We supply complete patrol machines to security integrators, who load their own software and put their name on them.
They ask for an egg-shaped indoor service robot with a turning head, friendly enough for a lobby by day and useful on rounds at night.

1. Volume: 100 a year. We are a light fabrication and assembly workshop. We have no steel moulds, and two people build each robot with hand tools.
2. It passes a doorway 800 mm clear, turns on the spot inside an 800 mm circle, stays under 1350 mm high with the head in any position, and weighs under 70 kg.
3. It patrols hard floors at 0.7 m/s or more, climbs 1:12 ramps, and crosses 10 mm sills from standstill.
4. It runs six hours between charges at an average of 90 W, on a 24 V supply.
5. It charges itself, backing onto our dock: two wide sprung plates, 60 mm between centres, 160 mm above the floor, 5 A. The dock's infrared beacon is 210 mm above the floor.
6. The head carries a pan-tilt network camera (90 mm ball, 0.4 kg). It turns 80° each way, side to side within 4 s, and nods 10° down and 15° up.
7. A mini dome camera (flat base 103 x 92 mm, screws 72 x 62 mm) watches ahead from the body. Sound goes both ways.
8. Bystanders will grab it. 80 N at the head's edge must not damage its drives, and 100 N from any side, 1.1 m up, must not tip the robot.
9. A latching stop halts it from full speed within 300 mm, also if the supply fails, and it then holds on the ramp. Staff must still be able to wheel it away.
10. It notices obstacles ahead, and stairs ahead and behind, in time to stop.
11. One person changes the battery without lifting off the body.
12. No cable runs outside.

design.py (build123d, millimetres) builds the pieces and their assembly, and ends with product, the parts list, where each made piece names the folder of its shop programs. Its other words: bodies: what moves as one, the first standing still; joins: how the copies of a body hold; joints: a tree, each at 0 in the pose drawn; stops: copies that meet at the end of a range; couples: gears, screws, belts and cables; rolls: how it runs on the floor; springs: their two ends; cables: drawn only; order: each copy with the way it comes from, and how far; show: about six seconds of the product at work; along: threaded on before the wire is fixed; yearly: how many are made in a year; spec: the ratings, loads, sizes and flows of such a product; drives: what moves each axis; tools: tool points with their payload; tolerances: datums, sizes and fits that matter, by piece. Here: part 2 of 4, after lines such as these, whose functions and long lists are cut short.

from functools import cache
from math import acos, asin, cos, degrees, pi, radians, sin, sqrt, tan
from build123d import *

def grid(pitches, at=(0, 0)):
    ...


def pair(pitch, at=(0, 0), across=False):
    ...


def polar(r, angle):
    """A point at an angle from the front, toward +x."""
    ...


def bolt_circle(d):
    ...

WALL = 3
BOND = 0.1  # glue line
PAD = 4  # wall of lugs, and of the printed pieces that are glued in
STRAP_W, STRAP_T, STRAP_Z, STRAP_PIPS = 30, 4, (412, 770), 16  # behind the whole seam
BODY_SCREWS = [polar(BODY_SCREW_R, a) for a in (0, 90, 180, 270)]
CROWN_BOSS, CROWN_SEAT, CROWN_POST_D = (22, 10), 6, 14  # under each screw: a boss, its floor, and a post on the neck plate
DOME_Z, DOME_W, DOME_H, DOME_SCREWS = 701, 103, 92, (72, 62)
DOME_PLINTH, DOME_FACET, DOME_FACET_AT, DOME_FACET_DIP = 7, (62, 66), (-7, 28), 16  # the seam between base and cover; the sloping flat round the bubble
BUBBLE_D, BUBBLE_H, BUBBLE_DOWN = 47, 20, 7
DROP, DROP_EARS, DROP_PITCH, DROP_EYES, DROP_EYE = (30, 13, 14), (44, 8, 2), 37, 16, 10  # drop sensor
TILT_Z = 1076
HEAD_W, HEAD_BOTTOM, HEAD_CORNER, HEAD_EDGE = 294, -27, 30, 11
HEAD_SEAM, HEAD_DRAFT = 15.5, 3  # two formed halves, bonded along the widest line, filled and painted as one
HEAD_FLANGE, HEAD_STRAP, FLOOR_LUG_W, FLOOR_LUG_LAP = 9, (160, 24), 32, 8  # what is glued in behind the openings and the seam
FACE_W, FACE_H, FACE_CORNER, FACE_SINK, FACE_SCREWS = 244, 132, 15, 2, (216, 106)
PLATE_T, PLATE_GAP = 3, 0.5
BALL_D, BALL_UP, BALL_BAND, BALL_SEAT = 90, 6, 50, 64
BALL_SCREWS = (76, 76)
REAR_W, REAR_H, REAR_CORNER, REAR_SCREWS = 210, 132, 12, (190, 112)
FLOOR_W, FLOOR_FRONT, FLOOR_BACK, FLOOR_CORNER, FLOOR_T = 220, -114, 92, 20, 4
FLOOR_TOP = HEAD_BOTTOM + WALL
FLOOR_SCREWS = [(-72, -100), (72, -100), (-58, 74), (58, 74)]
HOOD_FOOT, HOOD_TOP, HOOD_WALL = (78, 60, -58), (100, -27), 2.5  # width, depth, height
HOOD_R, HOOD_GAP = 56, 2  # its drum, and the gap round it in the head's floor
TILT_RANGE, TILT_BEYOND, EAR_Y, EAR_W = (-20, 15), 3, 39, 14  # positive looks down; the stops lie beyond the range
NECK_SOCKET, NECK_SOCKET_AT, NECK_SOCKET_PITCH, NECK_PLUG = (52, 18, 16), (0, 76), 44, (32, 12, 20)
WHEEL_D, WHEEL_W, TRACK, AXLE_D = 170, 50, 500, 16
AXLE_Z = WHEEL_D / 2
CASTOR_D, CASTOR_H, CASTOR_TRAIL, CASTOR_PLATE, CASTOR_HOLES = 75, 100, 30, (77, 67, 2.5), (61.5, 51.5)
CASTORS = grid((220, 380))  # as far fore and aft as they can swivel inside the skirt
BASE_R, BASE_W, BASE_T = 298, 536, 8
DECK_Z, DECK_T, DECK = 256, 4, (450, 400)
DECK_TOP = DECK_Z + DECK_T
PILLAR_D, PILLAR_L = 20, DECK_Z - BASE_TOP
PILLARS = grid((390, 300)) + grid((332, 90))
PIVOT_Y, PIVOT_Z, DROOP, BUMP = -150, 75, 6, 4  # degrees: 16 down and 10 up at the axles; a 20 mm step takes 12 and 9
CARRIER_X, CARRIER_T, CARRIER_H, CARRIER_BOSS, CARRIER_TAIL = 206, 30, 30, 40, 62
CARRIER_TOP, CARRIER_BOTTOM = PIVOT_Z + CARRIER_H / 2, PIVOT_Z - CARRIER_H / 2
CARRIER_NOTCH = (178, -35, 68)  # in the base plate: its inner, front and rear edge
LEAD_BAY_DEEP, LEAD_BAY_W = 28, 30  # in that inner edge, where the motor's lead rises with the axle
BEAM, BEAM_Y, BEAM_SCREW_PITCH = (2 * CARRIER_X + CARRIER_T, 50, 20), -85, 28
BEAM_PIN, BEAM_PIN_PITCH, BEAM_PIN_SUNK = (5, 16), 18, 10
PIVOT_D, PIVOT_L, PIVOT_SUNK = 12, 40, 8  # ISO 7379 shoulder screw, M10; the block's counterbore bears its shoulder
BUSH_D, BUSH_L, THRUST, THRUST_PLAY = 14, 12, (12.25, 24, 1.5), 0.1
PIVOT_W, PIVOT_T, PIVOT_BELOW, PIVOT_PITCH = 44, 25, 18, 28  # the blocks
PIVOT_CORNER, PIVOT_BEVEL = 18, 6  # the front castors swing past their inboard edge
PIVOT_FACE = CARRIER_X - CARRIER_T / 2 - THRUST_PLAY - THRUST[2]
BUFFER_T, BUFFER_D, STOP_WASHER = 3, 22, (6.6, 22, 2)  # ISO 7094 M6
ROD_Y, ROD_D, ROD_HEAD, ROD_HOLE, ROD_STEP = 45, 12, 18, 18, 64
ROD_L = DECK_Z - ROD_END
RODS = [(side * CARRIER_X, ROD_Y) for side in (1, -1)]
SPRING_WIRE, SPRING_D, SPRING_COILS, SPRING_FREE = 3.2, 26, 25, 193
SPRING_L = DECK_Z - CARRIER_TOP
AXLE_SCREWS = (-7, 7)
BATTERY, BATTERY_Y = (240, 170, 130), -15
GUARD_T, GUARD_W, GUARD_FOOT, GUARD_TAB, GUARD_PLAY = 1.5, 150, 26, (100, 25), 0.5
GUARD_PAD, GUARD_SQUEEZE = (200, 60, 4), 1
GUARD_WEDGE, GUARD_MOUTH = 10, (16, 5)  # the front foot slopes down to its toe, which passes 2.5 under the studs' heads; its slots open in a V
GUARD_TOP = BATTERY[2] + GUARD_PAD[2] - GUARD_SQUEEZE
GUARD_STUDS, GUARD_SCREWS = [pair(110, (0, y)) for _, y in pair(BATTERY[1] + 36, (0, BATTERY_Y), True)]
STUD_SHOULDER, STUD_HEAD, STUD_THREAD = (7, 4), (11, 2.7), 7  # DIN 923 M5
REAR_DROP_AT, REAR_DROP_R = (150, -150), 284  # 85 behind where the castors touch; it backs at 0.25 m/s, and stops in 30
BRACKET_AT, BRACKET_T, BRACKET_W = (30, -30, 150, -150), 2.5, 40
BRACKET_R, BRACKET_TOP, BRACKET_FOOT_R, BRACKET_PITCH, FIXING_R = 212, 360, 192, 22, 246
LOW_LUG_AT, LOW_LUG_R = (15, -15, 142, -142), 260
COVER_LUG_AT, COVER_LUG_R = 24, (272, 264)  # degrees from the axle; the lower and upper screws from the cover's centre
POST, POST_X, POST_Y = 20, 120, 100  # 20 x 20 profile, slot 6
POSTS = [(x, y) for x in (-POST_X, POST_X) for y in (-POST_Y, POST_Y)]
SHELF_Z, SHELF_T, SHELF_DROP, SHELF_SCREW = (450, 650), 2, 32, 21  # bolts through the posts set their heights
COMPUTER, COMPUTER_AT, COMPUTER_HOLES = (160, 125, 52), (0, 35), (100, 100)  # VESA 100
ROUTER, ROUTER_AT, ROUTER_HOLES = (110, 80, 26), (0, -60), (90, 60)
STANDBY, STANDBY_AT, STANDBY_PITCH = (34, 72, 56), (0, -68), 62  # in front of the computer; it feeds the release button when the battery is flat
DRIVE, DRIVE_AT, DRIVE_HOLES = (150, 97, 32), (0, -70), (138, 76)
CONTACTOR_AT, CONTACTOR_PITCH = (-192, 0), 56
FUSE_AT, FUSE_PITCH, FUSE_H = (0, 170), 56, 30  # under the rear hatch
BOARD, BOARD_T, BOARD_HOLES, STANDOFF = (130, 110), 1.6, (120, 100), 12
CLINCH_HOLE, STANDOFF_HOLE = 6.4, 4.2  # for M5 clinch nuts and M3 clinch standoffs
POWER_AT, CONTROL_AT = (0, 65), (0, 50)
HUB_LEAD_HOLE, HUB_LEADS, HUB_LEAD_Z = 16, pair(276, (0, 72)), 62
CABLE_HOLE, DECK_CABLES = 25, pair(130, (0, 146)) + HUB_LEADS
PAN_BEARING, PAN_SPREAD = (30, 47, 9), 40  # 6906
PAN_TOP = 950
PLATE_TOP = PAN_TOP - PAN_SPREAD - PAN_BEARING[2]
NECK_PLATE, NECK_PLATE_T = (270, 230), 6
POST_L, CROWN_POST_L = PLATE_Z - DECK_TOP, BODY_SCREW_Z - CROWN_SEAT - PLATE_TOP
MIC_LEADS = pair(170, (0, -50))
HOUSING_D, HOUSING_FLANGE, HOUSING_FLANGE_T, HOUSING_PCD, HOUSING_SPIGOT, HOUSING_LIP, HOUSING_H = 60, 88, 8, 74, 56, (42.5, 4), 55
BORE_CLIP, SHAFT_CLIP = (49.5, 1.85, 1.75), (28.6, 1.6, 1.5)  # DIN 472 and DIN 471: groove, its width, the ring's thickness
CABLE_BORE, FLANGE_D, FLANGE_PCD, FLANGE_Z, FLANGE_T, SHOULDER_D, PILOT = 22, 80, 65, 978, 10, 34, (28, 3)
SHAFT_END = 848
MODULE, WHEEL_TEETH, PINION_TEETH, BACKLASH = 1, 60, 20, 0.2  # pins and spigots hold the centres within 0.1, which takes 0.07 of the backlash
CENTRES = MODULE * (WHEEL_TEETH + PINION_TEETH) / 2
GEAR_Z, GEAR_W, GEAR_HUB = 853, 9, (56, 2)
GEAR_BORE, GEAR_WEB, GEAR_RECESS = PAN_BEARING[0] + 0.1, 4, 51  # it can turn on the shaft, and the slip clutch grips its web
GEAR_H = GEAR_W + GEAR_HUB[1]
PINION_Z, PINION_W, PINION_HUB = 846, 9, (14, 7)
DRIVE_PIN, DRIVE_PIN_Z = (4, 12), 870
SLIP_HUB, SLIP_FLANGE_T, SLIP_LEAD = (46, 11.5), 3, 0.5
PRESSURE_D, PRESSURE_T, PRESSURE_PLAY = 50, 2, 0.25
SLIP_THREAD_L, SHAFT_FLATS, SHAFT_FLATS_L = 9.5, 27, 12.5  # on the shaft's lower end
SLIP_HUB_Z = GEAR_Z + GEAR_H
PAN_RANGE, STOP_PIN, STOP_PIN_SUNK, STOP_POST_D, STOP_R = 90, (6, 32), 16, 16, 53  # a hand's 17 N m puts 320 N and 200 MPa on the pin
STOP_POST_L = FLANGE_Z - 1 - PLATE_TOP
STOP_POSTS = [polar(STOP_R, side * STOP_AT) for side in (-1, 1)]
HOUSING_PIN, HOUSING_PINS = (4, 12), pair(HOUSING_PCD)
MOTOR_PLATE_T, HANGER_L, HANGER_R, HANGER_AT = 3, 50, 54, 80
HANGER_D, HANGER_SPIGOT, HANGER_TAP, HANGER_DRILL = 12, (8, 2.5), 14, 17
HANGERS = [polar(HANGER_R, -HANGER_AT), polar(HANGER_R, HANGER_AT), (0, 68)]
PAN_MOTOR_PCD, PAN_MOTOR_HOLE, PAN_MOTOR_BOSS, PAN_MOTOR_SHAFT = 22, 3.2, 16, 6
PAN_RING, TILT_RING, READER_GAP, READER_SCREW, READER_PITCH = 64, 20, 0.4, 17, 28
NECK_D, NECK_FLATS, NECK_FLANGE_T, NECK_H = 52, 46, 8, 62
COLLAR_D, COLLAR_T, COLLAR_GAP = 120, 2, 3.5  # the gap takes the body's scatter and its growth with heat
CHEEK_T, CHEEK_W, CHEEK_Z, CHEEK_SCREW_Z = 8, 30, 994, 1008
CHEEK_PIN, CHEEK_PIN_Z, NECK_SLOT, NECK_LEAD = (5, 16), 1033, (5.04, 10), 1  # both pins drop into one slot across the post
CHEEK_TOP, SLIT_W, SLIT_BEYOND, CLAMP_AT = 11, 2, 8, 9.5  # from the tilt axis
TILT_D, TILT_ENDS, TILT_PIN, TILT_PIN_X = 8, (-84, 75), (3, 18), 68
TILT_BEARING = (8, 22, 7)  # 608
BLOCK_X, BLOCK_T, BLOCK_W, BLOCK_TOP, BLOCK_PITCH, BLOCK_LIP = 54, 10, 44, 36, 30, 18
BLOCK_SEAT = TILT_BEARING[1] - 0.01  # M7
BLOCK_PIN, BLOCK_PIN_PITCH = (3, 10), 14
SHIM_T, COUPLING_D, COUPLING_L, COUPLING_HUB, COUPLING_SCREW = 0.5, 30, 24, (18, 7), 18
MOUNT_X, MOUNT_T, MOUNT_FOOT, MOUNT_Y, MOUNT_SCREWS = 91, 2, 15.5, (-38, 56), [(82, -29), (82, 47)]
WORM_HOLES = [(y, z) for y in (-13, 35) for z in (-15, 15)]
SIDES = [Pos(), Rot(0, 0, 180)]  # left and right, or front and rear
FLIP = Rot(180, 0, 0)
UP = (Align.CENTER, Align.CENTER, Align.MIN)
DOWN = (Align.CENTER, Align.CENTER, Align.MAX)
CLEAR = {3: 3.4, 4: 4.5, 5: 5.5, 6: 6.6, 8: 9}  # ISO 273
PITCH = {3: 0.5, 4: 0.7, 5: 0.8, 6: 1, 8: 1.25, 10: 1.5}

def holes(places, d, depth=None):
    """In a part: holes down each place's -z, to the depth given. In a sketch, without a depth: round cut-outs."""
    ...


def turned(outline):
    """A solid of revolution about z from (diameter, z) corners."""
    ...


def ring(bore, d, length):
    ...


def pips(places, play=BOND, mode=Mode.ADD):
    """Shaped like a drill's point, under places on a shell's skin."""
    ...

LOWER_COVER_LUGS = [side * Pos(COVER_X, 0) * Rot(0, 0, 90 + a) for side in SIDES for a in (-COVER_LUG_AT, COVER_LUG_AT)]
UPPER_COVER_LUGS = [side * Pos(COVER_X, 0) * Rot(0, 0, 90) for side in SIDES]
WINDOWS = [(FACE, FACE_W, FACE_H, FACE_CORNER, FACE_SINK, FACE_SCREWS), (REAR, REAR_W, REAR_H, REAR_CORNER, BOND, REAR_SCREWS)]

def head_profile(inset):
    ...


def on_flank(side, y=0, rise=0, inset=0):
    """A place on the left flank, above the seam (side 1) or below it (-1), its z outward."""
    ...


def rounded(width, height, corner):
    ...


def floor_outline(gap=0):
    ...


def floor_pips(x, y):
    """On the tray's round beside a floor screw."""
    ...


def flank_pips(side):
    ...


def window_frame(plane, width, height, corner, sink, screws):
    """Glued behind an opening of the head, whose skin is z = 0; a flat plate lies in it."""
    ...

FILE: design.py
def make_camera_bridge():
    """The faceplate's frame, with a stirrup behind it on which the camera stands."""
    height, floor = BALL_SEAT - FACE_SINK - PLATE_T - WALL / 2, 5
    with BuildPart() as bridge:
        with BuildSketch(Plane.YZ):
            with Locations((0, (height - floor) / 2 - BALL_SEAT)):
                Rectangle(FACE_H - 2, height + floor)
            with Locations((0, height / 2 - BALL_SEAT)):
                Rectangle(FACE_H - 8, height, mode=Mode.SUBTRACT)
        extrude(amount=BALL_SCREWS[0] / 2 + 8, both=True)
        add(window_frame(*WINDOWS[0]))
        holes([(0, BALL_UP, -BALL_SEAT)], BALL_D - 16, floor)
        holes(from_above(grid(BALL_SCREWS, (0, BALL_UP)), -BALL_SEAT), 4, floor)  # M3 inserts
    return bridge.part


def make_cover_frame():
    return window_frame(*WINDOWS[1])


def floor_lug(y):
    """Rests on the head's floor, and runs up inside the tray and over the seam."""
    end = 1 if y > 0 else -1
    tip, skin, outward = y - 7 * end, WALL + BOND, (Align.CENTER, Align.MIN if end > 0 else Align.MAX, Align.MIN)
    with BuildPart() as piece:
        with BuildSketch(Plane.YZ):
            for inset, mode in ((skin, Mode.ADD), (skin + PAD, Mode.SUBTRACT)):
                profile = head_profile(inset).face()
                add(profile.fillet_2d(HEAD_EDGE - inset, profile.vertices().sort_by(Axis.X)[:1]), mode=mode)
        extrude(amount=FLOOR_LUG_W / 2, both=True)
        with Locations((0, tip, HEAD_BOTTOM)):
            Box(FLOOR_LUG_W, HEAD_W, HEAD_SEAM + FLOOR_LUG_LAP - HEAD_BOTTOM, align=outward, mode=Mode.INTERSECT)
        with Locations((0, y, FLOOR_TOP)):
            Cylinder(6, PAD, align=UP)
        holes([(0, y, FLOOR_TOP + 2 * PAD)], CLEAR[4], 2 * PAD)
        pips(floor_pips(0, y))
    return piece.part


def make_nose_lug():
    return floor_lug(FLOOR_SCREWS[0][1])


def make_nape_lug():
    return floor_lug(FLOOR_SCREWS[-1][1])


def make_head_strap():
    """Lies across the seam on a flank."""
    with BuildPart() as piece:
        with Locations((HEAD_W / 2 - WALL, 0, HEAD_SEAM)):
            Box(2 * STRAP_T, *HEAD_STRAP)
        for side in (-1, 1):
            split(bisect_by=Plane(on_flank(side, inset=WALL + BOND)), keep=Keep.BOTTOM)
        pips(flank_pips(1) + flank_pips(-1))
    return piece.part


def make_faceplate():
    with BuildPart() as plate:
        with BuildSketch():
            RectangleRounded(FACE_W, FACE_H, FACE_CORNER)
            holes([(0, BALL_UP)], BALL_D + 2)
            holes(grid(FACE_SCREWS), CLEAR[4])
        extrude(amount=PLATE_T)
    return plate.part


def make_head_cover():
    with BuildPart() as plate:
        with BuildSketch():
            RectangleRounded(REAR_W, REAR_H, REAR_CORNER)
            holes(grid(REAR_SCREWS), CLEAR[4])
        extrude(amount=PLATE_T)
    return plate.part


def hood_flank(r):
    """Half the hood's width at a distance from the tilt axis."""
    (narrow, _, low), (wide, high) = HOOD_FOOT, HOOD_TOP
    return (wide - (wide - narrow) * (r + high) / (high - low)) / 2


def hood_form(inset):
    """The lower half of a drum with conical flanks, on a rectangular foot."""
    with BuildPart() as form:
        with BuildSketch(Plane.YZ):
            Circle(HOOD_R - inset)
            Rectangle(HOOD_FOOT[1] - 2 * inset, inset - HOOD_FOOT[2], align=(Align.CENTER, Align.MAX))
            Rectangle(2 * HOOD_R, HOOD_R, align=(Align.CENTER, Align.MIN), mode=Mode.SUBTRACT)
        extrude(amount=HOOD_TOP[0], both=True)
        with BuildSketch():
            half = [(HOOD_TOP[0] / 2 - inset, 0), *[(hood_flank(r) - inset, r) for r in (-HOOD_TOP[1], HOOD_R + 20)]]
            Polygon(*half, *[(-x, r) for x, r in reversed(half)], align=None)
        revolve(axis=Axis.X, mode=Mode.INTERSECT)
    return form.part


def make_neck_hood():
    """The white cover of the yoke. It is round about the tilt axis, so the gap to the head's floor is the same at every tilt and takes no finger."""
    outside = NECK_FLATS / 2 + CHEEK_T
    with BuildPart() as hood:
        add(hood_form(0))
        fillet([e for e in hood.edges() if abs(e.center().X) > 30 and abs(e.center().Y) > HOOD_FOOT[1] / 2 - 1 and e.center().Z < -1], 2)
        for side, end in zip((-1, 1), TILT_RANGE):  # ears inside the head, on which its floor stops
            with Locations(Rot(end + side * TILT_BEYOND, 0, 0) * Pos(0, side * EAR_Y, FLOOR_TOP)):
                Box(2 * BLOCK_X - 4, EAR_W, 2 * PAD, align=UP)
        split(bisect_by=Plane.XY, keep=Keep.BOTTOM)
        add(hood_form(HOOD_WALL), mode=Mode.SUBTRACT)
        with BuildPart():  # ribs that lead the stops' force to the yoke
            with Locations(*[(x, y, HOOD_FOOT[2]) for x, y in grid((2 * outside - CHEEK_T, CHEEK_W + 40.5))]):
                Box(CHEEK_T, 40, HOOD_TOP[1] - HOOD_FOOT[2], align=UP)
            add(hood_form(1), mode=Mode.INTERSECT)
        with Locations(*[side * Pos(outside + 0.25, 0, 0) * Rot(0, 90, 0) for side in SIDES]):  # bosses on the tilt shaft
            Cylinder(TILT_D + 1, HOOD_TOP[0] / 2 - outside - 0.25, align=UP)
        Cylinder(TILT_D / 2 + 0.15, 2 * HOOD_TOP[0], rotation=(0, 90, 0), mode=Mode.SUBTRACT)
    return hood.part


def cushion(width, height):
    """A rectangle with bowed sides and round corners."""
    corners = [(i * 0.42 * width, j * 0.42 * height) for i, j in ((1, -1), (1, 1), (-1, 1), (-1, -1))]
    middles = [(width / 2, 0), (0, height / 2), (-width / 2, 0), (0, -height / 2)]
    face = Face(Wire([Edge.make_three_point_arc(a, m, b) for a, m, b in zip(corners, middles, corners[1:] + corners[:1])]))
    return face.fillet_2d(0.17 * width, face.vertices())


FACET = Pos(0, *DOME_FACET_AT) * Rot(DOME_FACET_DIP, 0, 0)
BUBBLE_SEAT = FACET * Pos(0, -BUBBLE_DOWN, -1)


def make_dome_camera():
    """Mini dome network camera; its base lies on z = 0."""
    shoulder = Pos(0, -1, DOME_PLINTH + 11) * Rot(DOME_FACET_DIP / 3, 0, 0) * cushion(0.86 * DOME_W, 0.87 * DOME_H)
    with BuildPart() as camera:
        loft([Pos(0, 0, DOME_PLINTH) * cushion(DOME_W, DOME_H), shoulder, FACET * cushion(*DOME_FACET)])
        extrude(cushion(DOME_W, DOME_H), DOME_PLINTH - 0.5, dir=(0, 0, 1))
        extrude(cushion(DOME_W - 1, DOME_H - 1), DOME_PLINTH, dir=(0, 0, 1))
        holes([BUBBLE_SEAT * Pos(0, 0, 2)], BUBBLE_D + 1.5, 2)
        holes([(x, y, 30) for x, y in grid(DOME_SCREWS)], 6.5, 22)
        holes([(x, y, 8) for x, y in grid(DOME_SCREWS)], CLEAR[3], 8)
        holes([(0, 0, 8)], 12, 8)  # the lead's gland
    return camera.part


def make_dome_bubble():
    radius = (BUBBLE_D**2 / 4 + BUBBLE_H**2) / (2 * BUBBLE_H)
    with BuildPart() as bubble:
        with Locations(BUBBLE_SEAT * Pos(0, 0, BUBBLE_H - radius)):
            Sphere(radius)
        split(bisect_by=Plane(BUBBLE_SEAT))
        holes([BUBBLE_SEAT * Pos(0, 0, BUBBLE_H)], 11, 2)  # lens
    return bubble.part


BALL_BASE, BALL_CENTRE = 22, 62


def make_ball_base():
    """Small pan and tilt network camera: base, turret and lens ball."""
    with BuildPart() as base:
        with BuildSketch():
            RectangleRounded(BALL_SCREWS[0] + 14, BALL_SCREWS[1] + 14, 7)
            holes(grid(BALL_SCREWS), CLEAR[3])
        extrude(amount=3)
        Cylinder(BALL_D / 2, BALL_BASE - 8, align=UP)
        Cylinder(10, BALL_BASE - 6, align=UP)
        holes([(0, 0, 6)], 12, 6)  # the lead's gland
    return base.part


def make_ball_turret():
    with BuildPart() as turret:
        with BuildSketch(Plane.XZ):
            with BuildLine():
                Polyline((0, BALL_CENTRE + BALL_D / 2), (0, BALL_BASE - 5.9), (10.05, BALL_BASE - 5.9), (10.05, BALL_BASE - 7.9), (BALL_D / 2, BALL_BASE - 7.9), (BALL_D / 2, BALL_CENTRE))
                CenterArc((0, BALL_CENTRE), BALL_D / 2, 0, 90)
            make_face()
        revolve(axis=Axis.Z)
        with Locations((0, 0, BALL_CENTRE)):
            Box(BALL_BAND + 0.6, 2 * BALL_D, BALL_D, align=UP, mode=Mode.SUBTRACT)
            Cylinder(BALL_D / 2 - 1.5, BALL_BAND + 0.6, rotation=(0, 90, 0), mode=Mode.SUBTRACT)
            Cylinder(5.05, BALL_BAND + 12, rotation=(0, 90, 0), mode=Mode.SUBTRACT)
    return turret.part


def make_ball_lens():
    with BuildPart() as ball:
        Sphere(BALL_D / 2 - 2)
        Box(BALL_BAND, BALL_D, BALL_D, mode=Mode.INTERSECT)
        Cylinder(5, BALL_BAND + 11, rotation=(0, 90, 0))
        holes([(0, 0, BALL_D / 2)], 36, 8)
        with Locations((0, 0, BALL_D / 2 - 8)):
            Cone(15, 13.5, 3, align=UP)
        holes([(0, 0, BALL_D / 2)], 18, 7)
        with Locations((0, 0, BALL_D / 2 - 15)):
            Sphere(9.5)
    return ball.part


# ---------------------------------------------------------------- chassis

CASTOR_BOLTS = [p for at in CASTORS for p in grid(CASTOR_HOLES[::-1], at)]
REAR_DROPS = [Rot(0, 0, a) * Pos(0, -REAR_DROP_R, CASTOR_H) * FLIP for a in REAR_DROP_AT]
DROP_LEADS = [polar(REAR_DROP_R, a) for a in REAR_DROP_AT]
DROP_SCREWS = [tuple((p * Pos(x, y)).position)[:2] for p in REAR_DROPS for x, y in pair(DROP_PITCH)]
BRACKET_SCREWS = [tuple((Rot(0, 0, a) * Pos(x, -BRACKET_FOOT_R)).position)[:2] for a in BRACKET_AT for x in (-BRACKET_PITCH / 2, BRACKET_PITCH / 2)]
UPPER_SKIRT_SCREWS = [polar(FIXING_R, a) for a in BRACKET_AT]
PIVOT_SCREWS = grid((2 * PIVOT_FACE - PIVOT_T, PIVOT_PITCH), (0, PIVOT_Y))
BEAM_SCREWS = grid((2 * CARRIER_X, BEAM_SCREW_PITCH), (0, BEAM_Y))
BEAM_PINS = [p for side in (1, -1) for p in pair(BEAM_PIN_PITCH, (side * CARRIER_X, BEAM_Y))]
SKIRT_SCREWS = [polar(LOW_LUG_R, a) for a in LOW_LUG_AT]
LOWER_COVER_SCREWS = [tuple((p * Pos(0, -COVER_LUG_R[0])).position)[:2] for p in LOWER_COVER_LUGS]
UPPER_COVER_SCREWS = [tuple((p * Pos(0, -COVER_LUG_R[1])).position)[:2] for p in UPPER_COVER_LUGS]
UNIT_SCREWS = grid(DRIVE_HOLES, DRIVE_AT) + pair(CONTACTOR_PITCH, CONTACTOR_AT, True) + pair(FUSE_PITCH, FUSE_AT)
BASE_TAPS = {6: CASTOR_BOLTS, 5: GUARD_STUDS + GUARD_SCREWS + SKIRT_SCREWS + LOWER_COVER_SCREWS, 3: DROP_SCREWS}


def make_base_plate():
    inner, front, rear = CARRIER_NOTCH
    with BuildPart() as plate:
        with BuildSketch() as outline:
            Circle(BASE_R)
            Rectangle(BASE_W, 2 * BASE_R + 2, mode=Mode.INTERSECT)
            for side in (-1, 1):  # room for a wheel, for its carrier and spring, and for its lead
                with Locations((side * (CARRIER_X + CARRIER_T / 2 + 60), 0)):
                    Rectangle(120, WHEEL_D + 12, mode=Mode.SUBTRACT)
                with Locations((side * (inner + 60), (front + rear) / 2)):
                    Rectangle(120, rear - front, mode=Mode.SUBTRACT)
                with Locations((side * inner, 0)):
                    Rectangle(2 * LEAD_BAY_DEEP, LEAD_BAY_W, mode=Mode.SUBTRACT)
            fillet(outline.vertices(), 6)
            for d, points in BASE_TAPS.items():
                holes(points, d)
            holes(PILLARS + PIVOT_SCREWS, CLEAR[6])
            holes(DROP_LEADS, 10)
            holes(HUB_LEADS, HUB_LEAD_HOLE)
        extrude(amount=BASE_T)
    return plate.part


def make_deck():
    with BuildPart() as deck:
        with BuildSketch() as outline:
            RectangleRounded(*DECK, 40)
            SlotOverall(2 * UPPER_COVER_SCREWS[0][0] + 30, 40)
            fillet([v for v in outline.vertices() if abs(abs(v.X) - DECK[0] / 2) < 0.1 and abs(v.Y) < 30], 10)
            holes(PILLARS + RODS, CLEAR[6])
            holes(POSTS, CLEAR[5])
            holes(BRACKET_SCREWS + UPPER_COVER_SCREWS, CLINCH_HOLE)
            holes(UNIT_SCREWS, CLEAR[4])
            holes(grid(BOARD_HOLES, POWER_AT), STANDOFF_HOLE)
            holes(DECK_CABLES, CABLE_HOLE)
        extrude(amount=DECK_T)
    return deck.part


END_TAP, END_DRILL = 20, 24  # in the ends of pillars, rods and posts


def tap_ends(length, d=6):
    holes([Pos(0, 0, length), FLIP], d, END_TAP)
    holes([Pos(0, 0, length), FLIP], d - PITCH[d], END_DRILL)


def chamfered_bar(d, length):
    return [(0, 0), (d - 1, 0), (d, 0.5), (d, length - 0.5), (d - 1, length), (0, length)]


PILLAR = chamfered_bar(PILLAR_D, PILLAR_L)
GUIDE_ROD = [(0, 0), (ROD_D - 2, 0), (ROD_D, 1), (ROD_D, ROD_STEP - 5), (ROD_HEAD, ROD_STEP), (ROD_HEAD, ROD_L - 1), (ROD_HEAD - 2, ROD_L), (0, ROD_L)]


def make_pillar():
    with BuildPart() as pillar:
        add(turned(PILLAR))
        tap_ends(PILLAR_L)
    return pillar.part


def make_guide_rod():
    """It hangs from the deck. The thick part guides the spring; the thin part passes clear through the carrier's tail, and carries the lower stop."""
    with BuildPart() as rod:
        add(turned(GUIDE_ROD))
        tap_ends(ROD_L)
    return rod.part


def make_buffer():
    return ring(ROD_D + 0.2, BUFFER_D, BUFFER_T)


def make_spring():
    return ring(SPRING_D - 2 * SPRING_WIRE, SPRING_D, SPRING_L)


CARRIER_PIVOT = (PIVOT_Y, PIVOT_Z - AXLE_Z)
AXLE_HOLES = [Pos(0, CARRIER_BOSS / 2, z) * Rot(-90, 0, 0) for z in AXLE_SCREWS]
TAIL_HOLE = Pos(ROD_Y, CARRIER_TOP - AXLE_Z) * Rot(-90, 0, 0)
BEAM_TAPS = [Pos(y, CARRIER_BOTTOM - AXLE_Z) * Rot(90, 0, 0) for y, _ in pair(BEAM_SCREW_PITCH, (BEAM_Y, 0))]
BEAM_PIN_HOLES = [Pos(BEAM_Y, CARRIER_BOTTOM - AXLE_Z, z) * Rot(90, 0, 0) for z, _ in pair(BEAM_PIN_PITCH)]
BEAM_TAP, BEAM_DRILL, BEAM_REAM = 18, 22, BEAM_PIN_SUNK + 3


def carrier_outline():
    top, middle, bottom, step = CARRIER_TOP - AXLE_Z, PIVOT_Z - AXLE_Z, CARRIER_BOTTOM - AXLE_Z, ROD_Y - BUFFER_D / 2 - 6
    with BuildSketch() as outline:
        Polygon((PIVOT_Y, bottom), (step - CARRIER_H / 2, bottom), (step, middle), (CARRIER_TAIL, middle), (CARRIER_TAIL, top), (PIVOT_Y, top), align=None)
        with Locations(CARRIER_PIVOT):
            Circle(CARRIER_H / 2)
        with Locations((0, top)):
            Rectangle(CARRIER_BOSS, CARRIER_BOSS / 2 - top, align=(Align.CENTER, Align.MIN))
        fillet([v for v in outline.vertices() if abs(v.X) < step + 1 and v.Y < top + 1], 9)
        fillet([v for v in outline.vertices() if v.X > CARRIER_TAIL - 1 or v.Y > CARRIER_BOSS / 2 - 1], 3)
    return outline.sketch


def make_wheel_carrier():
    """A trailing arm, the same on both sides. The axle lies along z, and y points up; the spring stands on its tail."""
    with BuildPart() as carrier:
        extrude(carrier_outline(), CARRIER_T / 2, both=True)
        holes([(0, 0, CARRIER_T / 2)], AXLE_D, CARRIER_T)
        holes([(*CARRIER_PIVOT, CARRIER_T / 2)], BUSH_D, CARRIER_T)
        holes(AXLE_HOLES, 6, CARRIER_BOSS / 2)
        holes([TAIL_HOLE], ROD_HOLE, CARRIER_H / 2)
        holes(BEAM_TAPS, 8, BEAM_TAP)
        holes(BEAM_TAPS, 8 - PITCH[8], BEAM_DRILL)
        holes(BEAM_PIN_HOLES, BEAM_PIN[0], BEAM_REAM)
    return carrier.part


def make_cross_beam():
    """Flat bar, pinned and screwed under both carriers. One wheel's whole load twists it by a quarter of a degree."""
    with BuildPart() as beam:
        with BuildSketch():
            with Locations((0, BEAM_Y)):
                Rectangle(*BEAM[:2])
            holes(BEAM_SCREWS, CLEAR[8])
            holes(BEAM_PINS, BEAM_PIN[0])
        extrude(amount=BEAM[2])
    return beam.part


PIVOT_FEET = [Pos(x, CASTOR_H - PIVOT_Z, -PIVOT_T / 2) * Rot(-90, 0, 0) for x, _ in pair(PIVOT_PITCH)]


def pivot_outline():
    with BuildSketch() as outline:
        with Locations((0, -PIVOT_BELOW)):
            Rectangle(PIVOT_W, CASTOR_H - PIVOT_Z + PIVOT_BELOW, align=(Align.CENTER, Align.MIN))
        fillet(outline.vertices().group_by(Axis.Y)[0], PIVOT_CORNER)
    return outline.sketch


def make_pivot_block():
    """The pivot lies along z, and y points up. Both blocks come on the cradle, which lines them up, and are then screwed under the base plate."""
    with BuildPart() as block:
        extrude(pivot_outline(), -PIVOT_T)
        chamfer(block.edges().group_by(Axis.Z)[0].sort_by(Axis.Y)[:-1], PIVOT_BEVEL)
        holes([(0, 0)], PIVOT_D, PIVOT_SUNK)
        holes([(0, 0)], 10, PIVOT_T)
        holes(PIVOT_FEET, 6, END_TAP)
        holes(PIVOT_FEET, 6 - PITCH[6], END_DRILL)
    return block.part

def folded(plane, path, thick, width):
    """A strip of sheet along a path of corners, on its left, bent at a radius of one thickness."""
    points = [Vector(*p) for p in path]
    ways = [(b - a).normalized() for a, b in zip(points, points[1:])]
    left = [Vector(-w.Y, w.X) for w in ways]
    other = [p + n * thick for p, n in zip(points, [left[0], *((a + b) / (1 + a.dot(b)) for a, b in zip(left, left[1:])), left[-1]])]
    with BuildPart() as strip:
        with BuildSketch(plane) as section:
            Polygon(*points, *other[::-1], align=None)
            for k in range(1, len(points) - 1):
                turns_left = ways[k - 1].cross(ways[k]).Z > 0
                for corner, radius in ((points[k], 2 if turns_left else 1), (other[k], 1 if turns_left else 2)):
                    fillet(section.vertices().sort_by_distance(corner)[0], radius * thick)
        extrude(amount=width / 2, both=True)
    return strip.part


def make_battery_guard():
    """Its front foot is a wedge, which two studs draw down as it is pushed home with the battery; two screws draw the rear foot down."""
    top, y, x = GUARD_TOP, BATTERY[1] / 2 + GUARD_PLAY, BATTERY[0] / 2 + GUARD_PLAY
    toe, slot, (mouth, lead) = -y - GUARD_FOOT, STUD_SHOULDER[0] + 0.5, GUARD_MOUTH
    with BuildPart() as guard:
        add(folded(Plane.YZ, [(toe, 0), (-y, GUARD_FOOT * tan(radians(GUARD_WEDGE))), (-y, top), (y, top), (y, 0), (y + GUARD_FOOT, 0)], GUARD_T, GUARD_W))
        add(folded(Plane.XZ, [(-x, top - GUARD_TAB[1]), (-x, top), (x, top), (x, top - GUARD_TAB[1])], GUARD_T, GUARD_TAB[0]))
        with Locations((0, 0, top)):
            Box(2 * (x - GUARD_T), 2 * (y - GUARD_T), GUARD_T, align=UP)
        holes([(sx, sy - BATTERY_Y, GUARD_T) for sx, sy in GUARD_SCREWS], CLEAR[5], GUARD_T)
        with BuildSketch(Plane(Pos(0, toe) * Rot(GUARD_WEDGE, 0, 0))):
            for sx, sy in GUARD_STUDS:
                with Locations((sx, 0)):
                    SlotCenterToCenter(2 * (sy - BATTERY_Y - toe + 1), slot, rotation=90)
                    Polygon((-mouth / 2, 0), (mouth / 2, 0), (slot / 2, lead), (-slot / 2, lead), align=None)
        extrude(amount=GUARD_T, mode=Mode.SUBTRACT)
    return guard.part


def make_battery_pad():
    with BuildPart() as pad:
        extrude(rounded(*GUARD_PAD[:2], 8), GUARD_PAD[2])
    return pad.part


def make_shell_bracket():
    top = BRACKET_TOP - DECK_TOP - BRACKET_T
    with BuildPart() as bracket:
        add(folded(Plane.YZ, [(-FIXING_R - 12, top), (-BRACKET_R, top), (-BRACKET_R, 0), (12 - BRACKET_FOOT_R, 0)], BRACKET_T, BRACKET_W))
        holes([(x, -BRACKET_FOOT_R, BRACKET_T) for x in (-BRACKET_PITCH / 2, BRACKET_PITCH / 2)], CLEAR[5], BRACKET_T)
        holes([(0, -FIXING_R, top + BRACKET_T)], CLINCH_HOLE, BRACKET_T)
    return bracket.part


# ---------------------------------------------------------------- tower

POST_LIP, POST_BORE = 1.6, 4.2  # the core takes M5
POST_SLOT = [(3.1, 10), (3.1, 10 - POST_LIP), (5.8, 10 - POST_LIP), (5.8, 6.9), (2.9, 4)]  # half of one groove
SHELF_HOLES = [Pos(0, -POST / 2, z - SHELF_SCREW - DECK_TOP) * Rot(90, 0, 0) for z in SHELF_Z]


def post_outline():
    side = [(POST / 2, POST / 2 - 1), (POST / 2 - 1, POST / 2), *POST_SLOT, *[(-x, y) for x, y in POST_SLOT[::-1]]]
    return [(round(x * c - y * s, 3), round(x * s + y * c, 3)) for c, s in ((1, 0), (0, 1), (-1, 0), (0, -1)) for x, y in side]


def make_post():
    with BuildPart() as post:
        with BuildSketch():
            Polygon(*post_outline(), align=None)
            Circle(POST_BORE / 2, mode=Mode.SUBTRACT)
        extrude(amount=POST_L)
        holes([Pos(0, 0, POST_L), Rot(180, 0, 0)], 5, END_TAP)
        holes(SHELF_HOLES, CLEAR[5], POST)
    return post.part


def shelf(cuts):
    """A tray between the posts; the ears of its flanges lie against them. Its top is z = 0."""
    y, web = POST_Y + POST / 2, 2 * POST_X - POST - 2
    with BuildPart() as tray:
        add(folded(Plane.YZ, [(-y, -SHELF_DROP), (-y, -SHELF_T), (y, -SHELF_T), (y, -SHELF_DROP)], SHELF_T, web))
        for side in (-1, 1):
            with BuildSketch(Plane.XZ.offset(side * (y + SHELF_T / 2))):
                with Locations((0, -SHELF_SCREW)):
                    RectangleRounded(2 * POST_X + POST, 2 * (SHELF_DROP - SHELF_SCREW), 3)
                    holes(pair(2 * POST_X), CLEAR[5])
            extrude(amount=SHELF_T / 2, both=True)
        for places, d in cuts:
            holes(places, d, SHELF_T)
    return tray.part


def make_lower_shelf():
    return shelf([(grid(COMPUTER_HOLES, COMPUTER_AT), CLEAR[4]), (pair(STANDBY_PITCH, STANDBY_AT, True), CLEAR[3])])


def make_upper_shelf():
    return shelf([(grid(ROUTER_HOLES, ROUTER_AT), CLEAR[3]), (grid(BOARD_HOLES, CONTROL_AT), STANDOFF_HOLE)])


def board():
    with BuildPart() as bare:
        with BuildSketch():
            Rectangle(*BOARD)
            holes(grid(BOARD_HOLES), 3.2)
        extrude(amount=BOARD_T)
    return bare.part


def make_power_board():
    return board()


def make_control_board():
    return board()


# ---------------------------------------------------------------- pan

PAN_READER_SCREWS = pair(READER_PITCH, (0, -PAN_RING / 2 - READER_GAP - READER_SCREW))
PAN_MOTOR_SCREWS = [(x, y + CENTRES) for x, y in bolt_circle(PAN_MOTOR_PCD)]


def make_neck_plate():
    with BuildPart() as plate:
        with BuildSketch():
            RectangleRounded(*NECK_PLATE, 15)
            Circle(HOUSING_SPIGOT / 2 + 0.25, mode=Mode.SUBTRACT)
            holes(HOUSING_PINS, HOUSING_PIN[0])
            holes(POSTS + BODY_SCREWS, CLEAR[5])
            holes(STOP_POSTS, CLEAR[6])
            holes(bolt_circle(HOUSING_PCD), 5)
            holes(HANGERS, HANGER_SPIGOT[0])
            holes(PAN_READER_SCREWS, 3)
            holes(MIC_LEADS, 36)  # for air too
        extrude(amount=NECK_PLATE_T)
    return plate.part


CROWN_POST = chamfered_bar(CROWN_POST_D, CROWN_POST_L)


def make_crown_post():
    with BuildPart() as post:
        add(turned(CROWN_POST))
        tap_ends(CROWN_POST_L, 5)
    return post.part


CLIP_Z = PAN_TOP - PLATE_TOP
HOUSING_OUTSIDE = [(HOUSING_SPIGOT - 1, -HOUSING_LIP[1]), (HOUSING_SPIGOT, 0.5 - HOUSING_LIP[1]), (HOUSING_SPIGOT, 0), (HOUSING_FLANGE, 0), (HOUSING_FLANGE, HOUSING_FLANGE_T), (HOUSING_D, HOUSING_FLANGE_T), (HOUSING_D, HOUSING_H - 1), (HOUSING_D - 2, HOUSING_H)]
HOUSING_BORE = [(PAN_BEARING[1] + 2, HOUSING_H), (PAN_BEARING[1], HOUSING_H - 1), (PAN_BEARING[1], 0), (HOUSING_LIP[0], 0), (HOUSING_LIP[0], -HOUSING_LIP[1])]  # 47 H7


def make_pan_housing():
    with BuildPart() as housing:
        add(turned(HOUSING_OUTSIDE + HOUSING_BORE))
        holes([(0, 0, CLIP_Z + BORE_CLIP[1])], BORE_CLIP[0], BORE_CLIP[1])
        holes([(x, y, HOUSING_FLANGE_T) for x, y in bolt_circle(HOUSING_PCD)], CLEAR[5], HOUSING_FLANGE_T)
        holes([(x, y, HOUSING_FLANGE_T) for x, y in HOUSING_PINS], HOUSING_PIN[0], HOUSING_FLANGE_T)
    return housing.part


SPACER = (HOUSING_LIP[0], PAN_BEARING[1] - 0.1, PAN_SPREAD - PAN_BEARING[2])


def make_bearing_spacer():
    return ring(*SPACER)


INNER_BORE, INNER_D, INNER_BELLY = PAN_BEARING[0] + 0.2, 34.5, SPACER[0] - 1
INNER_SPACER = [(INNER_D, 0), (INNER_D, 4), (INNER_BELLY, 8), (INNER_BELLY, SPACER[2] - 8), (INNER_D, SPACER[2] - 4), (INNER_D, SPACER[2])]


def make_inner_spacer():
    """Backs the upper inner ring on the lower, so that the shaft is pressed in past the balls. Its belly centres it until the shaft comes."""
    return turned([(INNER_BORE, 0), *INNER_SPACER, (INNER_BORE, SPACER[2])])


GROOVE_Z = PLATE_TOP - SHAFT_CLIP[1]
SEAT_D = PAN_BEARING[0] + 0.01  # k6
SLIDE_D = PAN_BEARING[0] - 0.04  # takes the encoder ring, the slip hub and the wheel
RELIEF_D, RELIEF_Z = PAN_BEARING[0] - 0.3, (PLATE_TOP + PAN_BEARING[2], PAN_TOP - PAN_BEARING[2])  # between the two seats
RELIEF = [(SEAT_D, RELIEF_Z[0]), (RELIEF_D, RELIEF_Z[0] + 1), (RELIEF_D, RELIEF_Z[1] - 1), (SEAT_D, RELIEF_Z[1])]
SHAFT_OUTSIDE = [(SLIDE_D - 2, SHAFT_END), (SLIDE_D, SHAFT_END + 1), (SLIDE_D, GROOVE_Z), (SEAT_D, PLATE_TOP), *RELIEF, (SEAT_D, PAN_TOP), (SHOULDER_D, PAN_TOP), (SHOULDER_D, FLANGE_Z - FLANGE_T), (FLANGE_D, FLANGE_Z - FLANGE_T), (FLANGE_D, FLANGE_Z)]
SHAFT_BORE = [(PILOT[0] + 1, FLANGE_Z), (PILOT[0], FLANGE_Z - 0.5), (PILOT[0], FLANGE_Z - PILOT[1] - 0.5), (CABLE_BORE, FLANGE_Z - PILOT[1] - 0.5), (CABLE_BORE, SHAFT_END)]
DRIVE_PIN_PLACES = [side * Pos(0, -CABLE_BORE / 2 - 0.2, DRIVE_PIN_Z) * Rot(90, 0, 0) for side in SIDES]
STOP_PIN_HOLE = Pos(0, -FLANGE_D / 2, FLANGE_Z - FLANGE_T / 2) * Rot(90, 0, 0)


def make_pan_shaft():
    with BuildPart() as shaft:
        add(turned(SHAFT_OUTSIDE + SHAFT_BORE))
        with Locations((0, 0, GROOVE_Z)):
            add(ring(SHAFT_CLIP[0], SHOULDER_D, SHAFT_CLIP[1]), mode=Mode.SUBTRACT)
        with Locations(*[side * Pos(SHAFT_FLATS / 2, 0, SHAFT_END) for side in SIDES]):  # the flats drive the pressure plate
            Box(SLIDE_D, SLIDE_D, SHAFT_FLATS_L, align=(Align.MIN, Align.CENTER, Align.MIN), mode=Mode.SUBTRACT)
        holes([(x, y, FLANGE_Z) for x, y in bolt_circle(FLANGE_PCD)], 5, FLANGE_T)
        holes([p * Pos(0, 0, 8) for p in DRIVE_PIN_PLACES], DRIVE_PIN[0], 12)
        holes([STOP_PIN_HOLE], STOP_PIN[0], STOP_PIN_SUNK + 1)
        with Locations(STOP_PIN_HOLE * Pos(0, 0, -STOP_PIN_SUNK - 1)):  # the drill's point
            Cone(0, STOP_PIN[0] / 2 - 0.1, 1.7, align=DOWN, mode=Mode.SUBTRACT)
    return shaft.part


STOP_POST = chamfered_bar(STOP_POST_D, STOP_POST_L)


def make_stop_post():
    with BuildPart() as post:
        add(turned(STOP_POST))
        holes([Rot(180, 0, 0)], 6, END_TAP)
        holes([Rot(180, 0, 0)], 5, END_DRILL)
    return post.part


def gear_outline(teeth):
    """Involute teeth of 20 degrees, the first one on +x."""
    pitch, angle = MODULE * teeth / 2, radians(20)
    base, root, tip = pitch * cos(angle), pitch - 1.25 * MODULE, pitch + MODULE

    def flank(r, side, k):
        roll = acos(min(base / r, 1))
        turn = 2 * pi * k / teeth + side * ((pi * MODULE - BACKLASH) / (4 * pitch) + tan(angle) - angle - tan(roll) + roll)
        return r * cos(turn), r * sin(turn)

    start, edges = max(base, root), []
    for k in range(teeth):
        for side in (-1, 1):
            edges.append(Edge.make_three_point_arc(*[flank(r, side, k) for r in (start, (start + tip) / 2, tip)]))
            if root < base:
                edges.append(Edge.make_line(flank(root, side, k), flank(base, side, k)))
        edges += [Edge.make_line(flank(tip, -1, k), flank(tip, 1, k)), Edge.make_line(flank(root, 1, k), flank(root, -1, k + 1))]
    return Face(Wire.combine(edges)[0])


def make_pan_wheel():
    with BuildPart() as wheel:
        extrude(gear_outline(WHEEL_TEETH), GEAR_W, dir=(0, 0, 1))
        Cylinder(GEAR_HUB[0] / 2, GEAR_H, align=UP)
        holes([(0, 0, GEAR_H)], GEAR_BORE, GEAR_H)
        holes([FLIP], GEAR_RECESS, GEAR_H - GEAR_WEB)
    return wheel.part


SLIP_HUB_OUTSIDE = [(SLIP_HUB[0] - 2 * SLIP_LEAD, SLIP_HUB[1]), (SLIP_HUB[0], SLIP_HUB[1] - SLIP_LEAD), (SLIP_HUB[0], SLIP_FLANGE_T), (GEAR_HUB[0], SLIP_FLANGE_T), (GEAR_HUB[0], 0)]
SLIP_HUB_BORE = [(PAN_BEARING[0] + 2 * SLIP_LEAD, 0), (PAN_BEARING[0], SLIP_LEAD), (PAN_BEARING[0], SLIP_HUB[1] - SLIP_LEAD), (PAN_BEARING[0] + 2 * SLIP_LEAD, SLIP_HUB[1])]
SLIP_HUB_HOLES = [side * Pos(0, -SLIP_HUB[0] / 2, DRIVE_PIN_Z - SLIP_HUB_Z) * Rot(90, 0, 0) for side in SIDES]


def make_slip_hub():
    """Two pins hold it on the pan shaft. Its underside is the upper friction face, and runs dry on the wheel's web."""
    with BuildPart() as hub:
        add(turned(SLIP_HUB_OUTSIDE + SLIP_HUB_BORE))
        holes(SLIP_HUB_HOLES, *DRIVE_PIN)
    return hub.part


def make_pressure_plate():
    """The lower friction face. It slides on the shaft's flats, so a slip turns neither springs nor nut."""
    with BuildPart() as plate:
        with BuildSketch() as opening:
            Circle((SLIDE_D + PRESSURE_PLAY) / 2)
            Rectangle(SHAFT_FLATS + PRESSURE_PLAY, PRESSURE_D, mode=Mode.INTERSECT)
        Cylinder(PRESSURE_D / 2, PRESSURE_T, align=UP)
        extrude(opening.sketch, PRESSURE_T, mode=Mode.SUBTRACT)
    return plate.part


PINION_HOLE = Pos(PINION_HUB[0] / 2, 0, PINION_HUB[1] / 2) * Rot(0, 90, 0)


def make_pan_pinion():
    with BuildPart() as pinion:
        extrude(Pos(0, 0, PINION_HUB[1]) * gear_outline(PINION_TEETH), PINION_W, dir=(0, 0, 1))
        Cylinder(PINION_HUB[0] / 2, PINION_HUB[1], align=UP)
        holes([(0, 0, PINION_HUB[1] + PINION_W)], PAN_MOTOR_SHAFT, 20)
        holes([PINION_HOLE], 3, PINION_HUB[0] / 2)
    return pinion.part


HANGER_END = [(HANGER_SPIGOT[0] - 0.83, -HANGER_SPIGOT[1]), (HANGER_SPIGOT[0] - 0.03, 0.4 - HANGER_SPIGOT[1]), (HANGER_SPIGOT[0] - 0.03, 0), (HANGER_D, 0)]
HANGER_ENDS = [Pos(0, 0, HANGER_L + HANGER_SPIGOT[1]), Pos(0, 0, -HANGER_SPIGOT[1]) * FLIP]


def make_hanger():
    """Its spigots sit in reamed holes of both plates, and set the gears' centres."""
    half = [(0, -HANGER_SPIGOT[1]), *HANGER_END]
    with BuildPart() as hanger:
        add(turned(half + [(d, HANGER_L - z) for d, z in reversed(half)]))
        holes(HANGER_ENDS, 5, HANGER_TAP)
        holes(HANGER_ENDS, 5 - PITCH[5], HANGER_DRILL)
    return hanger.part


def make_motor_plate():
    with BuildPart() as plate:
        with BuildSketch():
            with Locations((0, 28)):
                RectangleRounded(134, 102, 16)
            holes([(0, 0)], CABLE_HOLE)
            holes([(0, CENTRES)], PAN_MOTOR_BOSS)
            holes(PAN_MOTOR_SCREWS, PAN_MOTOR_HOLE)
            holes(HANGERS, HANGER_SPIGOT[0])
        extrude(amount=MOTOR_PLATE_T)
    return plate.part


# ---------------------------------------------------------------- neck and tilt

NECK_OUTSIDE = [(PILOT[0] - 1.05, -PILOT[1]), (PILOT[0] - 0.05, 0.5 - PILOT[1]), (PILOT[0] - 0.05, 0), (FLANGE_D, 0), (FLANGE_D, NECK_FLANGE_T), (NECK_D, NECK_FLANGE_T), (NECK_D, NECK_H - 1), (NECK_D - 2, NECK_H)]
CHEEK_HOLES = [side * Pos(NECK_FLATS / 2, 0, CHEEK_SCREW_Z - FLANGE_Z) * Rot(0, 90, 0) for side in SIDES]


def make_neck_post():
    """The head drops on it as one unit: the cheeks stand on the ends of the flats, and their pins lie in the slot."""
    flat, slot, seat, lead = NECK_FLATS / 2, NECK_SLOT[0] / 2, CHEEK_Z - FLANGE_Z, NECK_H - NECK_LEAD
    with BuildPart() as post:
        add(turned(NECK_OUTSIDE + [(CABLE_BORE, NECK_H), (CABLE_BORE, -PILOT[1])]))
        with BuildSketch(Plane.XZ):
            Polygon((flat, seat), (NECK_D, seat), (NECK_D, NECK_H), (flat - NECK_LEAD, NECK_H), (flat, lead), align=None)
            mirror(about=Plane.YZ)
        extrude(amount=NECK_D, both=True, mode=Mode.SUBTRACT)
        with BuildSketch(Plane.YZ):
            half = [(slot, NECK_H - NECK_SLOT[1]), (slot, lead), (slot + NECK_LEAD, NECK_H)]
            Polygon(*half, *[(-y, z) for y, z in reversed(half)], align=None)
        extrude(amount=NECK_D, both=True, mode=Mode.SUBTRACT)
        holes([(x, y, NECK_FLANGE_T) for x, y in bolt_circle(FLANGE_PCD)], CLEAR[5], NECK_FLANGE_T)
        holes(CHEEK_HOLES, 5, NECK_FLATS / 2 - 5)
    return post.part


def make_neck_collar():
    with BuildPart() as collar:
        with BuildSketch():
            Circle(COLLAR_D / 2)
            holes([(0, 0)], NECK_D + 0.5)
            holes(bolt_circle(FLANGE_PCD), CLEAR[5])
        extrude(amount=COLLAR_T)
    return collar.part


CLAMP_HOLE = Pos(CLAMP_AT, CHEEK_TOP, CHEEK_T / 2) * Rot(-90, 0, 0)
CLAMP_EAR, CLAMP_TAP, CLAMP_DRILL = CHEEK_TOP - SLIT_W / 2, 22, 25


def cheek_outline():
    with BuildSketch() as outline:
        with Locations((0, CHEEK_TOP)):
            Rectangle(CHEEK_W, TILT_Z + CHEEK_TOP - CHEEK_Z, align=(Align.CENTER, Align.MAX))
        fillet(outline.vertices().group_by(Axis.Y)[-1], 2)
    return outline.sketch


def make_yoke_cheek():
    """The tilt axis is z, and y points up. Its slit clamp holds the tilt shaft fast."""
    with BuildPart() as cheek:
        with BuildSketch():
            add(cheek_outline())
            with Locations((-SLIT_BEYOND, 0)):
                SlotOverall(CHEEK_W, SLIT_W, align=(Align.MIN, Align.CENTER), mode=Mode.SUBTRACT)
            holes([(0, 0)], TILT_D)
            holes([(0, CHEEK_SCREW_Z - TILT_Z)], CLEAR[5])
            holes([(0, CHEEK_PIN_Z - TILT_Z)], CHEEK_PIN[0])
        extrude(amount=CHEEK_T)
        holes([CLAMP_HOLE], CLEAR[4], CLAMP_EAR)
        holes([CLAMP_HOLE], 4, CLAMP_TAP)
        holes([CLAMP_HOLE], 3.3, CLAMP_DRILL)
    return cheek.part


TILT_SHAFT = [(0, TILT_ENDS[0]), (TILT_D - 1, TILT_ENDS[0]), (TILT_D - 0.02, TILT_ENDS[0] + 0.5), (TILT_D - 0.02, TILT_ENDS[1] - 0.5), (TILT_D - 1, TILT_ENDS[1]), (0, TILT_ENDS[1])]


def make_tilt_shaft():
    with BuildPart() as shaft:
        add(turned(TILT_SHAFT))
        holes([Pos(TILT_D, 0, TILT_PIN_X) * Rot(0, 90, 0)], TILT_PIN[0], 2 * TILT_D)
    return shaft.part


COUPLING_X = BLOCK_X + BLOCK_T + SHIM_T
TILT_READER_SCREWS = pair(READER_PITCH, (0, TILT_RING / 2 + READER_GAP + READER_SCREW))
BLOCK_FEET, BLOCK_PIN_HOLES = [[Pos(x, FLOOR_TOP, BLOCK_T / 2) * Rot(90, 0, 0) for x, _ in pair(pitch)] for pitch in (BLOCK_PITCH, BLOCK_PIN_PITCH)]
BLOCK_TAP, BLOCK_DRILL, BLOCK_REAM = 11, 14, 8


def block_outline():
    with BuildSketch() as outline:
        with Locations((0, (BLOCK_TOP + FLOOR_TOP) / 2)):
            Rectangle(BLOCK_W, BLOCK_TOP - FLOOR_TOP)
        fillet(outline.vertices().group_by(Axis.Y)[-1], 6)
    return outline.sketch


def make_cradle_block():
    with BuildPart() as block:
        extrude(block_outline(), BLOCK_T)
        holes([(0, 0, BLOCK_T)], BLOCK_SEAT, TILT_BEARING[2])
        holes([(0, 0, BLOCK_T)], BLOCK_LIP, BLOCK_T)
        holes([(x, y, BLOCK_T) for x, y in TILT_READER_SCREWS], 3, BLOCK_T)
        holes(BLOCK_FEET, 4, BLOCK_TAP)
        holes(BLOCK_FEET, 3.3, BLOCK_DRILL)
        holes(BLOCK_PIN_HOLES, BLOCK_PIN[0], BLOCK_REAM)
    return block.part


BLOCK_SCREWS, BLOCK_PINS = [grid((2 * BLOCK_X + BLOCK_T, pitch)) for pitch in (BLOCK_PITCH, BLOCK_PIN_PITCH)]
SOCKET_SCREWS = pair(NECK_SOCKET_PITCH, NECK_SOCKET_AT)


def make_head_floor():
    """Its opening follows the hood all round."""
    quarter = [(hood_flank(r) + HOOD_GAP, sqrt(r**2 - FLOOR_TOP**2) + HOOD_GAP) for r in (-HOOD_TOP[1], HOOD_R)]
    half = quarter + [(-x, y) for x, y in reversed(quarter)]
    with BuildPart() as floor:
        with BuildSketch() as opening:
            Polygon(*half, *[(-x, -y) for x, y in half], align=None)
            fillet(opening.vertices(), 2 * HOOD_GAP)
        extrude(floor_outline(), FLOOR_T)
        extrude(opening.sketch, FLOOR_T, mode=Mode.SUBTRACT)
        for points, d in ((BLOCK_SCREWS, CLEAR[4]), (BLOCK_PINS, BLOCK_PIN[0]), (FLOOR_SCREWS + MOUNT_SCREWS, 4), (SOCKET_SCREWS, CLEAR[3])):
            holes([(x, y, FLOOR_T) for x, y in points], d, FLOOR_T)
    return floor.part


MOUNT_HOLES = [Pos(MOUNT_X, y, z) * Rot(0, 90, 0) for y, z in WORM_HOLES] + [Pos(x, y, FLOOR_TOP + MOUNT_T) for x, y in MOUNT_SCREWS]


def make_motor_mount():
    """About the tilt axis, like the head. Its screw holes lie near the bend, and are drilled after it."""
    with BuildPart() as mount:
        with Locations((0, sum(MOUNT_Y) / 2, 0)):
            add(folded(Plane.XZ, [(MOUNT_X - MOUNT_FOOT, FLOOR_TOP), (MOUNT_X, FLOOR_TOP), (MOUNT_X, -FLOOR_TOP)], MOUNT_T, MOUNT_Y[1] - MOUNT_Y[0]))
        holes([Pos(MOUNT_X, 0, 0) * Rot(0, 90, 0)], 14, MOUNT_T)
        holes(MOUNT_HOLES, CLEAR[4], MOUNT_T)
    return mount.part


# ---------------------------------------------------------------- bought pieces

CAP_HEAD = {3: (5.5, 2.5), 4: (7, 3), 5: (8.5, 4), 6: (10, 5)}  # diameter, key
WASHER, WIDE_WASHER = (6.4, 12, 1.6), (15, 1.2)  # ISO 7089 M6, ISO 7093 M5
BUTTON_HEAD = {3: (5.7, 1.65, 2), 4: (7.6, 2.2, 2.5), 5: (9.5, 2.75, 3), 8: (14, 4.4, 5)}  # diameter, height, key
NUT6_H, SPRING_WASHER = 5.2, (6.1, 11.8, 1.6)  # ISO 4032 and DIN 127, both M6


def hexagon(flats, z, height, mode=Mode.ADD):
    with Locations((0, 0, z)):
        add(Solid.extrude(Face(Wire.make_polygon([polar(flats / sqrt(3), 30 + 60 * k) for k in range(6)])), (0, 0, height)), mode=mode)


def shank(d, length):
    return [(0, -length), (0.76 * d, -length), (d, 0.12 * d - length), (d, 0)]


@cache
def cap_screw(d, length):
    """ISO 4762."""
    head, key = CAP_HEAD[d]
    with BuildPart() as screw:
        add(turned(shank(d, length) + [(head, 0), (head, 0.9 * d), (head - 0.2 * d, d), (0, d)]))
        hexagon(key, 0.45 * d, d, Mode.SUBTRACT)
    return screw.part


@cache
def button_screw(d, length):
    """ISO 7380."""
    head, height, key = BUTTON_HEAD[d]
    with BuildPart() as screw:
        add(turned(shank(d, length) + [(head, 0), (head, 0.15 * height), (0.9 * head, 0.4 * height), (1.25 * key, height), (0, height)]))
        hexagon(key, 0.4 * height, height, Mode.SUBTRACT)
    return screw.part


@cache
def set_screw(d, length):
    """ISO 4026."""
    with BuildPart() as screw:
        add(turned(shank(d, length) + [(0, 0)]))
        hexagon(d / 2, -0.39 * length, length, Mode.SUBTRACT)
    return screw.part


@cache
def washer_screw(length):
    """M5 socket screw with a captive wide washer, which bears on z = 0."""
    with BuildPart() as screw:
        Cylinder(WIDE_WASHER[0] / 2, WIDE_WASHER[1], align=UP)
        add(Pos(0, 0, WIDE_WASHER[1]) * cap_screw(5, length))
    return screw.part


def make_guard_stud():
    """Its shoulder bears on z = 0."""
    (d, neck), (head, height) = STUD_SHOULDER, STUD_HEAD
    with BuildPart() as stud:
        add(turned(shank(5, STUD_THREAD) + [(d, 0), (d, neck), (head, neck), (head, neck + height), (0, neck + height)]))
        with Locations((0, 0, neck + height)):
            Box(head, 1.2, height / 2, align=DOWN, mode=Mode.SUBTRACT)
    return stud.part


def make_pivot_screw():
    """The end of its shoulder bears on z = 0."""
    shoulder = PIVOT_D - 0.02  # h8
    with BuildPart() as screw:
        add(turned([(0, -16), (8, -16), (10, -15), (10, -3), (7.9, -3), (7.9, 0), (shoulder, 0), (shoulder, PIVOT_L), (18, PIVOT_L), (18, PIVOT_L + 7), (16, PIVOT_L + 8), (0, PIVOT_L + 8)]))
        hexagon(6, PIVOT_L + 3, 5, Mode.SUBTRACT)
    return screw.part


def make_castor_bolt():
    """M6 x 10 with a captive washer, which bears on z = 0."""
    with BuildPart() as bolt:
        add(turned(shank(6, 10 - WASHER[2]) + [(WASHER[1], 0), WASHER[1:], (0, WASHER[2])]))
        hexagon(10, WASHER[2], 4)
    return bolt.part


def nut(d, flats, height):
    with BuildPart() as piece:
        hexagon(flats, 0, height)
        holes([(0, 0, height)], d, height)
    return piece.part


def insert(d, length):
    return turned([(d, 0), (d + 1, 0), (d + 1, -length), (d, -length)])


def dowel(d, length):
    return turned([(0, 0), (0.8 * d, 0), (d, 0.1 * d), (d, length - 0.1 * d), (0.8 * d, length), (0, length)])


def make_clinch_nut():
    return turned([(5, -0.9), (CLINCH_HOLE, -0.9), (CLINCH_HOLE, 0), (8.7, 0), (8.7, 2), (5, 2)])


def make_shelf_nut():
    """M5 with a captive wide washer, which bears on z = 0 and spans the post's groove."""
    with BuildPart() as piece:
        add(ring(CLEAR[5], *WIDE_WASHER))
        add(Pos(0, 0, WIDE_WASHER[1]) * nut(5, 8, 4.7))
    return piece.part


RING_TERMINAL_HOLE = 6.4  # hole in the ring
RING_TERMINAL_B = 12  # ring's outer diameter
RING_TERMINAL_T = 0.8  # ring thickness
RING_TERMINAL_F = 11  # from the stud's axis to the sleeve
RING_TERMINAL_H = 10.5  # sleeve length
RING_TERMINAL_BARREL = 4.0  # barrel's outer diameter; its bore is BARREL - 2 T
RING_TERMINAL_BARRELL = 4.8  # barrel length
RING_TERMINAL_SLEEVE = 4.9  # sleeve diameter before crimping


def make_ring_terminal_terminal():
    with BuildPart() as terminal:
        with BuildSketch():
            Circle(RING_TERMINAL_B / 2)
            with Locations((RING_TERMINAL_F / 2 - 0.1, 0)):
                Rectangle(RING_TERMINAL_F - 0.2, 0.85 * RING_TERMINAL_BARREL)  # the neck, which runs into the barrel
            Circle(RING_TERMINAL_HOLE / 2, mode=Mode.SUBTRACT)
        extrude(amount=RING_TERMINAL_T)
        with BuildSketch(Plane.YZ.offset(RING_TERMINAL_F - 0.8)):
            with Locations((0, RING_TERMINAL_BARREL / 2)):
                Circle(RING_TERMINAL_BARREL / 2)
                Circle(RING_TERMINAL_BARREL / 2 - RING_TERMINAL_T, mode=Mode.SUBTRACT)
        extrude(amount=RING_TERMINAL_BARRELL)
    return terminal.part


def make_ring_terminal_sleeve():
    with BuildPart() as sleeve:
        with BuildSketch(Plane.YZ.offset(RING_TERMINAL_F)):
            with Locations((0, RING_TERMINAL_BARREL / 2)):
                Circle(RING_TERMINAL_SLEEVE / 2)
                Circle(RING_TERMINAL_BARREL / 2 + 0.03, mode=Mode.SUBTRACT)
        extrude(amount=RING_TERMINAL_H)
        fillet(sleeve.edges().filter_by(GeomType.CIRCLE).group_by(Axis.X)[-1].sort_by(SortBy.RADIUS)[-1], 0.2)
    return sleeve.part


def rubber_grommet(hole, panel):
    return turned([(hole - 6, 2), (hole + 6, 2), (hole + 6, 0), (hole, 0), (hole, -panel), (hole + 1.5, -panel), (hole - 1.5, -panel - 3), (hole - 6, -panel - 3)])
